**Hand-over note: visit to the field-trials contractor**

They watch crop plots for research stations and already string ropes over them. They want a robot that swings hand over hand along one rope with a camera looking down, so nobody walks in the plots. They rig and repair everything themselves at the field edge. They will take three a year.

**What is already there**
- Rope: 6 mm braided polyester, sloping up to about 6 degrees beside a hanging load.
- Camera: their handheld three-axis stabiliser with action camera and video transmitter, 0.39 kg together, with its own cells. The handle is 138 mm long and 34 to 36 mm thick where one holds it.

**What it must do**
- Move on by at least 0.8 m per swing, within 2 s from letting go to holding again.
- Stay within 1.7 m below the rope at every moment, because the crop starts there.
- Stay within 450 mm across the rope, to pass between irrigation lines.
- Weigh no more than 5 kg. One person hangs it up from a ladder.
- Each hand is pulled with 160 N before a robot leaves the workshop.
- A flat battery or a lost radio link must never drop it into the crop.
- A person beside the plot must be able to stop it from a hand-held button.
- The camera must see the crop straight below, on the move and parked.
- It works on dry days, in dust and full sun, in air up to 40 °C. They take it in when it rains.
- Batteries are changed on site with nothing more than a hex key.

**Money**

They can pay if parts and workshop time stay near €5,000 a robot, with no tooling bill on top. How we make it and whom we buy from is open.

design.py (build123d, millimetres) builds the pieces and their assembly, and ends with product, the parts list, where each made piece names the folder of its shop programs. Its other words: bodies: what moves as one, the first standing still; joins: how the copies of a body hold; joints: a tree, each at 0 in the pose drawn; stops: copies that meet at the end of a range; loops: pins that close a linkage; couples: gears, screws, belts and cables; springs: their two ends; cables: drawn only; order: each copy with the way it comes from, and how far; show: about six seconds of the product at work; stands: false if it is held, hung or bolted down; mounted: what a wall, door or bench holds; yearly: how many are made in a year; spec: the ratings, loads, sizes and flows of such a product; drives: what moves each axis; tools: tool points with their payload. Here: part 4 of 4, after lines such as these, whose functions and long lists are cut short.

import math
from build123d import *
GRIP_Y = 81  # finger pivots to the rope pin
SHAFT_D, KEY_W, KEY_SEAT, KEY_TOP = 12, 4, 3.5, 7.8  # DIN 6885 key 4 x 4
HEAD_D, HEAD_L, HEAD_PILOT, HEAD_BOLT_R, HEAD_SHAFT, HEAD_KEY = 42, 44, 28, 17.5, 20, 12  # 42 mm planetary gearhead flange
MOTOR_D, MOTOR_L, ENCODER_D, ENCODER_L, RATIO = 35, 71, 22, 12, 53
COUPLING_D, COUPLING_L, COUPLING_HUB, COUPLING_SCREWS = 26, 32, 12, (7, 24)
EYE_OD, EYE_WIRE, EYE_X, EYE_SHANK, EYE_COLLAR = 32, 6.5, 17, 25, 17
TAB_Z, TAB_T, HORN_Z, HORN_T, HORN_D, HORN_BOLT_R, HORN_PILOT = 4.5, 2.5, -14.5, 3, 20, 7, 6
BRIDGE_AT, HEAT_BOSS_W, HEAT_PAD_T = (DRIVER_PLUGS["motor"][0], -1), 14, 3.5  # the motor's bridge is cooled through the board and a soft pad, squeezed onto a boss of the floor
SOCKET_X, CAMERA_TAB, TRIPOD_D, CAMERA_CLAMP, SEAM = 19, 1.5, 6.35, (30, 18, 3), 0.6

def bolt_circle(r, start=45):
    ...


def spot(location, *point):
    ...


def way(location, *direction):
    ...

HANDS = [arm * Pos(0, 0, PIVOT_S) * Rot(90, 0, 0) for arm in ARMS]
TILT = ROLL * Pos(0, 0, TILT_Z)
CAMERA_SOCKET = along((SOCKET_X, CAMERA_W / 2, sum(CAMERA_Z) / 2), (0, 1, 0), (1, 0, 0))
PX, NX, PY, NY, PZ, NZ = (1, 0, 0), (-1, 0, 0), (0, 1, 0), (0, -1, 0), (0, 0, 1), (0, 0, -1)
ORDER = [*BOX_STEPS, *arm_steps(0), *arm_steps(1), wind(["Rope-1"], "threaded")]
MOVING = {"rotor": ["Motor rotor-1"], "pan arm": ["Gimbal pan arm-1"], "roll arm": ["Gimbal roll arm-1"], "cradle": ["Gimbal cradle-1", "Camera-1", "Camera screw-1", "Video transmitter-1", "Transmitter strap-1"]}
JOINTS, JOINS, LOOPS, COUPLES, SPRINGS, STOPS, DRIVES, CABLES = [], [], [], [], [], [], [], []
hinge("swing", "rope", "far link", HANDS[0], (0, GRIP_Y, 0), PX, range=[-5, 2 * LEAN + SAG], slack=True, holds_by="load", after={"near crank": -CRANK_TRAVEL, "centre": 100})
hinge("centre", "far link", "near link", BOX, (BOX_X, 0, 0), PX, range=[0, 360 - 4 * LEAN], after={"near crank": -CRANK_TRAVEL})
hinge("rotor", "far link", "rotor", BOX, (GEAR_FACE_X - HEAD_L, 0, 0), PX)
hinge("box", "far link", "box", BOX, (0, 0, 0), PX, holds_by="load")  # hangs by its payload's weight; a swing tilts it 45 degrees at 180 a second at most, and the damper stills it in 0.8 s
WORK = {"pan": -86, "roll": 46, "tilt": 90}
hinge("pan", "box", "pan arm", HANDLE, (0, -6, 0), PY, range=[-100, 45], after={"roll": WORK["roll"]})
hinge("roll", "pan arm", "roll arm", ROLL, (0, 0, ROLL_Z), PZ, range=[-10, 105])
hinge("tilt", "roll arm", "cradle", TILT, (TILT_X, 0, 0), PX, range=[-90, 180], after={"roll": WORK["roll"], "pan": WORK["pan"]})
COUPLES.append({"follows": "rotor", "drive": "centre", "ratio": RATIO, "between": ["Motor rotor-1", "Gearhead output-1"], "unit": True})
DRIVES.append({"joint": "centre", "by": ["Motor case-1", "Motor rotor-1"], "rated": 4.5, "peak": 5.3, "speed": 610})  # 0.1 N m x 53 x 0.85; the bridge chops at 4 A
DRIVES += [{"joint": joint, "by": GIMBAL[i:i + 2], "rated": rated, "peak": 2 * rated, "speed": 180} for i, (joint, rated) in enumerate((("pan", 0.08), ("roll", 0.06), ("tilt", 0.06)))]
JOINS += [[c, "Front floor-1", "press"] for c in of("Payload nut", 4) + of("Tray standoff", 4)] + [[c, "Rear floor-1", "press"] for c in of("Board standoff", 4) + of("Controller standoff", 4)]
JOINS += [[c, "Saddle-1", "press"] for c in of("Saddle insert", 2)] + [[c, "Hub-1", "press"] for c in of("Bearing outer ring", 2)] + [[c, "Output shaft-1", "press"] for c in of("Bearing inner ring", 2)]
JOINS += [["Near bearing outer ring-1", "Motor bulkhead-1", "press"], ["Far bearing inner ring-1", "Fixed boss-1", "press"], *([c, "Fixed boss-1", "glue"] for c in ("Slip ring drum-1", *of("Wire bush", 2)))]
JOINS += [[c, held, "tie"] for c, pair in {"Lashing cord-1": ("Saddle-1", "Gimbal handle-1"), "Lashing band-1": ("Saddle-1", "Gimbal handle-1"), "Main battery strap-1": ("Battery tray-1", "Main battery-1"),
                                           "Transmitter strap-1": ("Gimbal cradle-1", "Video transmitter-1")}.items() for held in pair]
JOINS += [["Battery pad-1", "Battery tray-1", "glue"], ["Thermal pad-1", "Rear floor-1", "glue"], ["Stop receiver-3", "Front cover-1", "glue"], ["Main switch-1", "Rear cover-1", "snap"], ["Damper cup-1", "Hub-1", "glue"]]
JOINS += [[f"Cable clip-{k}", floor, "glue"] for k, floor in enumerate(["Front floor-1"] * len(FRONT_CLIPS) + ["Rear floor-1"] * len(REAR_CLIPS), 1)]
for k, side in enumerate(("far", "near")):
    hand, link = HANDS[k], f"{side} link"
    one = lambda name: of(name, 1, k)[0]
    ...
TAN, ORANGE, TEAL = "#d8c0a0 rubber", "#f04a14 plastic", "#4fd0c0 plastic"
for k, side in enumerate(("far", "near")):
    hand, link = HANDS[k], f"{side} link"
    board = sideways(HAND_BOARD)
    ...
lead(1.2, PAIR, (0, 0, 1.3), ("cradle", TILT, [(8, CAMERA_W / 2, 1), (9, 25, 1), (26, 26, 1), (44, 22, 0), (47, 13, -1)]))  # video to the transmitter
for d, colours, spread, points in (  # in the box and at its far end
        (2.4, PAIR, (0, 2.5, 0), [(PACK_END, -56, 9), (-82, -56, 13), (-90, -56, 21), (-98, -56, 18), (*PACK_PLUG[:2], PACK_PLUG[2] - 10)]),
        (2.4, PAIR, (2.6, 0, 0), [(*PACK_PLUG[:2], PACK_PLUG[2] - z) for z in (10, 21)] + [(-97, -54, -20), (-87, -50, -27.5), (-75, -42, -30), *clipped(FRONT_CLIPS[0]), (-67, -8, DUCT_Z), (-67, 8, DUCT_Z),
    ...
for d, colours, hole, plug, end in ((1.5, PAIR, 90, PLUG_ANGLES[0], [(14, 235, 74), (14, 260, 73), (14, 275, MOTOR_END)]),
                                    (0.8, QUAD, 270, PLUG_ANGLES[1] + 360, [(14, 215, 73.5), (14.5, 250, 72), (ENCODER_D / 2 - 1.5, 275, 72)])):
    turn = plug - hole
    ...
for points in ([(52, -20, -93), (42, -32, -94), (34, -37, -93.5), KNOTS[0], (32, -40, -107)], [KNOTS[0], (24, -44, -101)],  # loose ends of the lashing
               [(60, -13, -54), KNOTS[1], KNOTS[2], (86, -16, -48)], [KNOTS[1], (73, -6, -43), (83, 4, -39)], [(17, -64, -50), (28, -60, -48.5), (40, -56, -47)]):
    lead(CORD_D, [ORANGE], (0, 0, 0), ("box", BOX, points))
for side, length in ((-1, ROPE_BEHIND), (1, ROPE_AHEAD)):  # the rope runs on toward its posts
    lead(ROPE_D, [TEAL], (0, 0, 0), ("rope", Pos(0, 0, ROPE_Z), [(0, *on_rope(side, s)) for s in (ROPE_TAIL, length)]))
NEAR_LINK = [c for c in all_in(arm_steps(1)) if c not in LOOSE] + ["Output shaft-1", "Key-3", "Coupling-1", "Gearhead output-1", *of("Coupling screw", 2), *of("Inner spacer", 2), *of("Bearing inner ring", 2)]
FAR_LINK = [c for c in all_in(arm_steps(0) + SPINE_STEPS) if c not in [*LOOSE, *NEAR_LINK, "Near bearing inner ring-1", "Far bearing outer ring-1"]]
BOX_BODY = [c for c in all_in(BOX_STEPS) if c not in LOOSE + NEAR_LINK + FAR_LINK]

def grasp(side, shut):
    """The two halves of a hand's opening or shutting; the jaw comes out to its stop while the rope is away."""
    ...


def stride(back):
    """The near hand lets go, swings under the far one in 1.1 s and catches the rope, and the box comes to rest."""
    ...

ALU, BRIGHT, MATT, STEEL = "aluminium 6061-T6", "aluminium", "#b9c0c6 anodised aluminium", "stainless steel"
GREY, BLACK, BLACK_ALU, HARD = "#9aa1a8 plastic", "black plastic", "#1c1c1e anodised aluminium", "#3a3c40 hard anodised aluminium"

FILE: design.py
MADE = {
    "Front floor": (ALU, MATT), "Front top": (ALU, MATT), "Rear floor": (ALU, MATT), "Rear top": (ALU, MATT), "Front end plate": (ALU, MATT), "Rear end plate": (ALU, MATT),
    "Front cover": ("ABS", BLACK), "Rear cover": ("ABS", BLACK), "Battery tray": ("ASA", BLACK), "Payload plate": ("aluminium 5052-H32", BRIGHT), "Saddle": ("ASA", BLACK),
    "Hub": (ALU, BRIGHT), "Hub cap": (ALU, BRIGHT), "Inner spacer": ("stainless steel 303", STEEL), "Outer spacer": (ALU, BRIGHT), "Output shaft": ("stainless steel 420", STEEL),
    "Drive sleeve": (ALU, BLACK_ALU), "Motor bulkhead": (ALU, BLACK_ALU), "Fixed boss": ("aluminium 7075-T6", MATT), "Far hub": (ALU, BRIGHT), "Damper cup": (ALU, BLACK_ALU),
    "Arm": (ALU, BRIGHT), "Root plug": (ALU, BRIGHT), "Wrist plug": (ALU, BRIGHT), "Root block": (ALU, BRIGHT), "Wrist tee": (ALU, BRIGHT),
    "Servo plate": ("ABS", BLACK), "Plain plate": ("ABS", BLACK), "Hand base": ("ASA", GREY), "Hand tray": ("ASA", BLACK), "Post": (ALU, BRIGHT), "Servo bracket": ("ASA", BLACK), "Servo block": ("ASA", BLACK),
    "Finger": ("ASA", GREY), "Pin finger": ("ASA", GREY), "Finger gear": (ALU, HARD), "Bush": ("acetal (POM)", "white plastic"), "Lock frame": (ALU, BRIGHT),
    "Rope pin": ("aluminium 7075-T6", MATT), "Crank": ("aluminium 7075-T6", BLACK_ALU), "Link": ("phosphor bronze", "bronze"), "Stop block": ("ASA", BLACK),
    "Anvil": (ALU, HARD), "Jaw": (ALU, HARD), "Jaw spring": ("stainless steel 304", STEEL), "Controller board": ("FR4", "green plastic"), "Driver board": ("FR4", "green plastic")}
STANDARD = {
    "ISO7380 M3x6": ["Box board screw", "Hand board screw", "Saddle screw", "Boss screw", "Brush screw"], "ISO7380 M3x10": ["Far hub screw"],
    "ISO7380 M3x8": ["Cover screw", "Bulkhead screw", "Base screw", "Post screw", "Bracket screw", "Servo screw", "Stop screw"],
    "ISO7380 M3x12": ["End screw"], "ISO7380 M3x18": ["Tee screw"], "ISO7380 M4x40": ["Finger bolt"], "ISO7380 M4x12": ["Payload screw"], "ISO7380 M4x25": ["Clamp bolt", "Wrist bolt"],
    "ISO7380 M4x30": ["Root bolt"], "ISO4762 M3x8": ["Cap screw"], "ISO4762 M3x12": ["Seam screw", "Gearhead screw"], "ISO4762 M3x20": ["Hub screw"],
    "ISO10642 M3x8": ["Tray screw", "Crank screw"], "ISO10642 M3x12": ["Flush end screw"], "ISO4026 M4x5": ["Coupling screw"], "ISO4026 M4x8": ["Hub set screw"],
    "ISO7089 M3": ["Bracket washer"], "ISO10511 M4": ["Root nut", "Clamp nut", "Wrist nut"],
    "INSERT M3x5": ["Saddle insert", "Base insert", "Tray insert", "Bracket insert", "Stop insert"], "CLINCH M4": ["Payload nut"],
    "STANDOFF M3x8": ["Tray standoff"], "STANDOFF M3x12": ["Board standoff"], "STANDOFF M3x25": ["Controller standoff"], "MAGNET 2x2": ["Lock magnet"],
    "BEARING 6001": ["Bearing outer ring", "Bearing inner ring"], "BEARING 6802": ["Far bearing outer ring", "Far bearing inner ring"],
    "ISO2338 5x8": ["Link pin"], "ISO2338 5x45": ["Rocker pin"], "ISO2338 3x24": ["Jaw pin"], "SWITCH rocker": ["Main switch"]}


def unit(name, material, finish, grams, **more):
    return {"bought": name, "material": material, "finish": finish, "grams": grams, **more}


def thread(male, d, pitch, start, end):
    return {"male": male, "d": d, "pitch": pitch, "from": list(start), "to": list(end)}


DRIVE = f"DC motor 24 V 90 W with planetary gearbox 42 mm {RATIO}:1 and absolute multi-turn encoder 3.3 V"
THIN_BEARING, SLIP_RING = "ball bearing 6806-2RS, 30 x 42 x 7", "two-part slip ring, bore 17, 2 ways of 5 A and 4 of 1 A, 24 V"
PACK_GUARD = "with protection board, which reads the pack's own thermistor"
SERVO = "standard servo 7.4 V 2 N m, 5.1 A at stall, metal gears, with disc horn"
STABILISER = "handheld three-axis stabiliser with brushless motors and its own 7.4 V cells"
BOUGHT = {
    "Rope": unit("braided polyester rope 6 mm", "PET", TEAL, 30, prop=True),
    "Gearhead case": unit(DRIVE, "steel", "blackened steel", 220, threads=[thread(False, 3, 0.5, (*p, 0), (*p, -8)) for p in bolt_circle(HEAD_BOLT_R, 0)]),
    "Gearhead output": unit(DRIVE, "steel", "steel", 130), "Motor case": unit(DRIVE, "steel", "blackened steel", 240), "Motor rotor": unit(DRIVE, "copper", "copper", 100), "Encoder": unit(DRIVE, "ABS", BLACK, 14),
    "Coupling": unit("Oldham coupling 26 x 32, 10 N m, bores 12 with keyways", "aluminium 7075-T6", BRIGHT, 30,
                     threads=[thread(False, 4, 0.7, (0, -COUPLING_D / 2, z), (0, -SHAFT_D / 2, z)) for z in COUPLING_SCREWS]),
    "Near bearing outer ring": unit(THIN_BEARING, "bearing steel 100Cr6", "steel", 16), "Near bearing inner ring": unit(THIN_BEARING, "bearing steel 100Cr6", "steel", 9),
    "Slip ring drum": unit(SLIP_RING, "PA6", "brass", 11), "Slip ring brushes": unit(SLIP_RING, "PA6", BLACK, 3),
    "Stop receiver": unit("radio stop receiver 868 MHz, 3.3 V, fail-safe run contact and start contact, one of three paired with a hand-held stop and start button", "ABS", BLACK, 8),
    "Key": unit("DIN 6885 A parallel key 4 x 4 x 10", "steel C45", "steel", 1),
    "Eye bolt": unit("collar eye bolt M6 x 25", "stainless steel 304", "#77736f steel", 29, threads=[thread(True, 6, 1, (0, 0, 0), (0, 0, -EYE_SHANK))]),
    "Tee sleeve": unit("headed compression limiter M3, 6 x 11", ALU, BRIGHT, 0.8),
    "Finger pin": unit("hardened stainless dowel ISO 8734 6 h6 x 55", "stainless steel 420", STEEL, 12),
    "Pivot bush": unit("flanged plain bearing ISO 3547 6 x 8 x 7, bronze lined with PTFE", "phosphor bronze", "bronze", 1.6),
    "Crank bush": unit("flanged plain bearing ISO 3547 6 x 8 x 4, bronze lined with PTFE", "phosphor bronze", "bronze", 1.1),
    "Motor plug": unit("BT2.0 keyed plug and socket, 2 poles, 9 A", "PA6", "white plastic", 0.6), "Encoder plug": unit("PicoBlade keyed plug and socket, 4 poles", "PA6", "white plastic", 0.3),
    "Cable clip": unit("self-adhesive cable clip 8 x 11", "PA6", BLACK, 0.3),
    "Payload spacer": unit("spacer 8 x 4.3 x 6", "PA6", BLACK, 0.3), "Wire bush": unit("insulating sleeve 5.5 x 4.7, 5 long", "PVC", BLACK, 0.1),
    "Main battery": unit(f"lithium polymer pack 18.5 V 1300 mAh {PACK_GUARD}, and a balance lead to its cells", "PVC", "#1d3f8a plastic", 185),
    "Hand battery": unit(f"lithium polymer pack 7.4 V 600 mAh 25 C {PACK_GUARD}, passes 10 A and balances its cells", "PVC", "#1d3f8a plastic", 34),
    "Battery pad": unit("self-adhesive foam pad 2 mm", "foam", "black rubber", 0.5),
    "Thermal pad": unit(f"self-adhesive thermal pad {HEAT_BOSS_W} x {HEAT_BOSS_W} x {HEAT_PAD_T}, 6 W/m K, insulating", "silicone rubber", "grey rubber", 2),
    "Main battery strap": unit("hook-and-loop strap 10 mm", "fabric", "black fabric", 2), "Hand battery strap": unit("hook-and-loop strap 10 mm", "fabric", "black fabric", 1),
    "Transmitter strap": unit("hook-and-loop strap 10 mm", "fabric", "#e02838 fabric", 1),
    "Battery plug": unit("XT30 plug and socket", "PA6", "#e8a020 plastic", 2), "Lead plug": unit("JST XH plug and socket, 3 poles", "PA6", "white plastic", 0.5),
    "Balance plug": unit("JST XH plug, 6 poles", "PA6", "white plastic", 0.5), "Seat sensor": unit("reflective infrared sensor 4 x 9, 3.3 V, 3 mm", "ABS", BLACK, 0.3),
    "Servo case": unit(SERVO, "ABS", BLACK, 54), "Servo horn": unit(SERVO, ALU, BRIGHT, 6, threads=[thread(False, 3, 0.5, (0, y, HORN_Z), (0, y, HORN_Z + HORN_T)) for y in (-HORN_BOLT_R, HORN_BOLT_R)]),
    "Rope sensor": unit("infrared through-beam head 5 mm, 3.3 V, 250 mm", "ABS", BLACK, 0.5),  # sender in the left finger, receiver in the right, as one piece
    "Lock switch": unit("Hall switch 4 x 9, 3.3 V", "ABS", BLACK, 0.3),
    "Tip band": unit("rubber band 6 mm", "rubber NR", TAN, 1), "Closing band": unit("rubber band 6 mm, 40 mm long when free", "rubber NR", TAN, 1), "Band winding": unit("rubber band 6 mm", "rubber NR", TAN, 2),
    "Lashing band": unit("rubber band 5 mm", "rubber NR", TAN, 1), "Lashing cord": unit("nylon cord 4 mm", "fabric", ORANGE, 2), "Knot": unit("nylon cord 4 mm, knotted", "fabric", ORANGE, 0.3),
    "Gimbal handle": unit(STABILISER, ALU, "#222226 paint", 165), "Gimbal pan arm": unit(STABILISER, ALU, "#222226 paint", 55), "Gimbal roll arm": unit(STABILISER, ALU, "#222226 paint", 55),
    "Gimbal cradle": unit(STABILISER, ALU, "#222226 paint", 30), "Camera": unit("action camera with its own 3.7 V cell", "PC", "#2a2a2e plastic", 70, threads=[thread(False, TRIPOD_D, 1.27, spot(CAMERA_SOCKET, 0, 0, 0), spot(CAMERA_SOCKET, 0, 0, -6))]),
    "Camera screw": unit("camera screw 1/4-20 x 6", "stainless steel 303", STEEL, 3, threads=[thread(True, TRIPOD_D, 1.27, (0, 0, 0), (0, 0, -6))]),
    "Video transmitter": unit("video transmitter 5.8 GHz with its own 3.7 V cell", "ABS", "#8fb0e0 plastic", 15)}

product = {
    "name": "Cable-swinging field robot",
    "yearly": 3,
    "pieces": {**{name: {"folder": name.lower().replace(" ", "_"), "material": material, "finish": finish} for name, (material, finish) in MADE.items()},
               **{name: {"bought": size, **({"finish": STEEL} if size.startswith("ISO") else {})} for size, names in STANDARD.items() for name in names}, **BOUGHT},
    "bodies": {"rope": ["Rope-1"], "far link": FAR_LINK, "near link": NEAR_LINK, "box": BOX_BODY, **MOVING},
    "joins": JOINS, "joints": JOINTS, "loops": LOOPS, "couples": COUPLES, "stops": STOPS, "springs": SPRINGS, "drives": DRIVES,
    "cables": CABLES,
    "order": ORDER,
    "tools": [{"on": "Rope pin-2", "at": spot(HANDS[1], 0, GRIP_Y, 0), "payload_kg": 0}, {"on": "Gimbal cradle-1", "at": spot(TILT, 4, 0, -8), "payload_kg": 0.02}],
    "show": [{"move": WORK, "seconds": 0.9}, *stride(False), *({"move": half, "seconds": 0.2, "steady": True} for shut in (False, True) for half in grasp("far", shut)), *stride(True)],
    "stands": False, "mounted": ["Rope-1"],
    "spec": {"grams": 3800, "volts": 18.5,
             "loads": [{"on": "Rope pin-1", "newtons": 160, "way": way(HANDS[0], *PY), "at": spot(HANDS[0], 0, GRIP_Y, 0)}, {"joint": "centre", "newton_metres": 5.3}]},
}
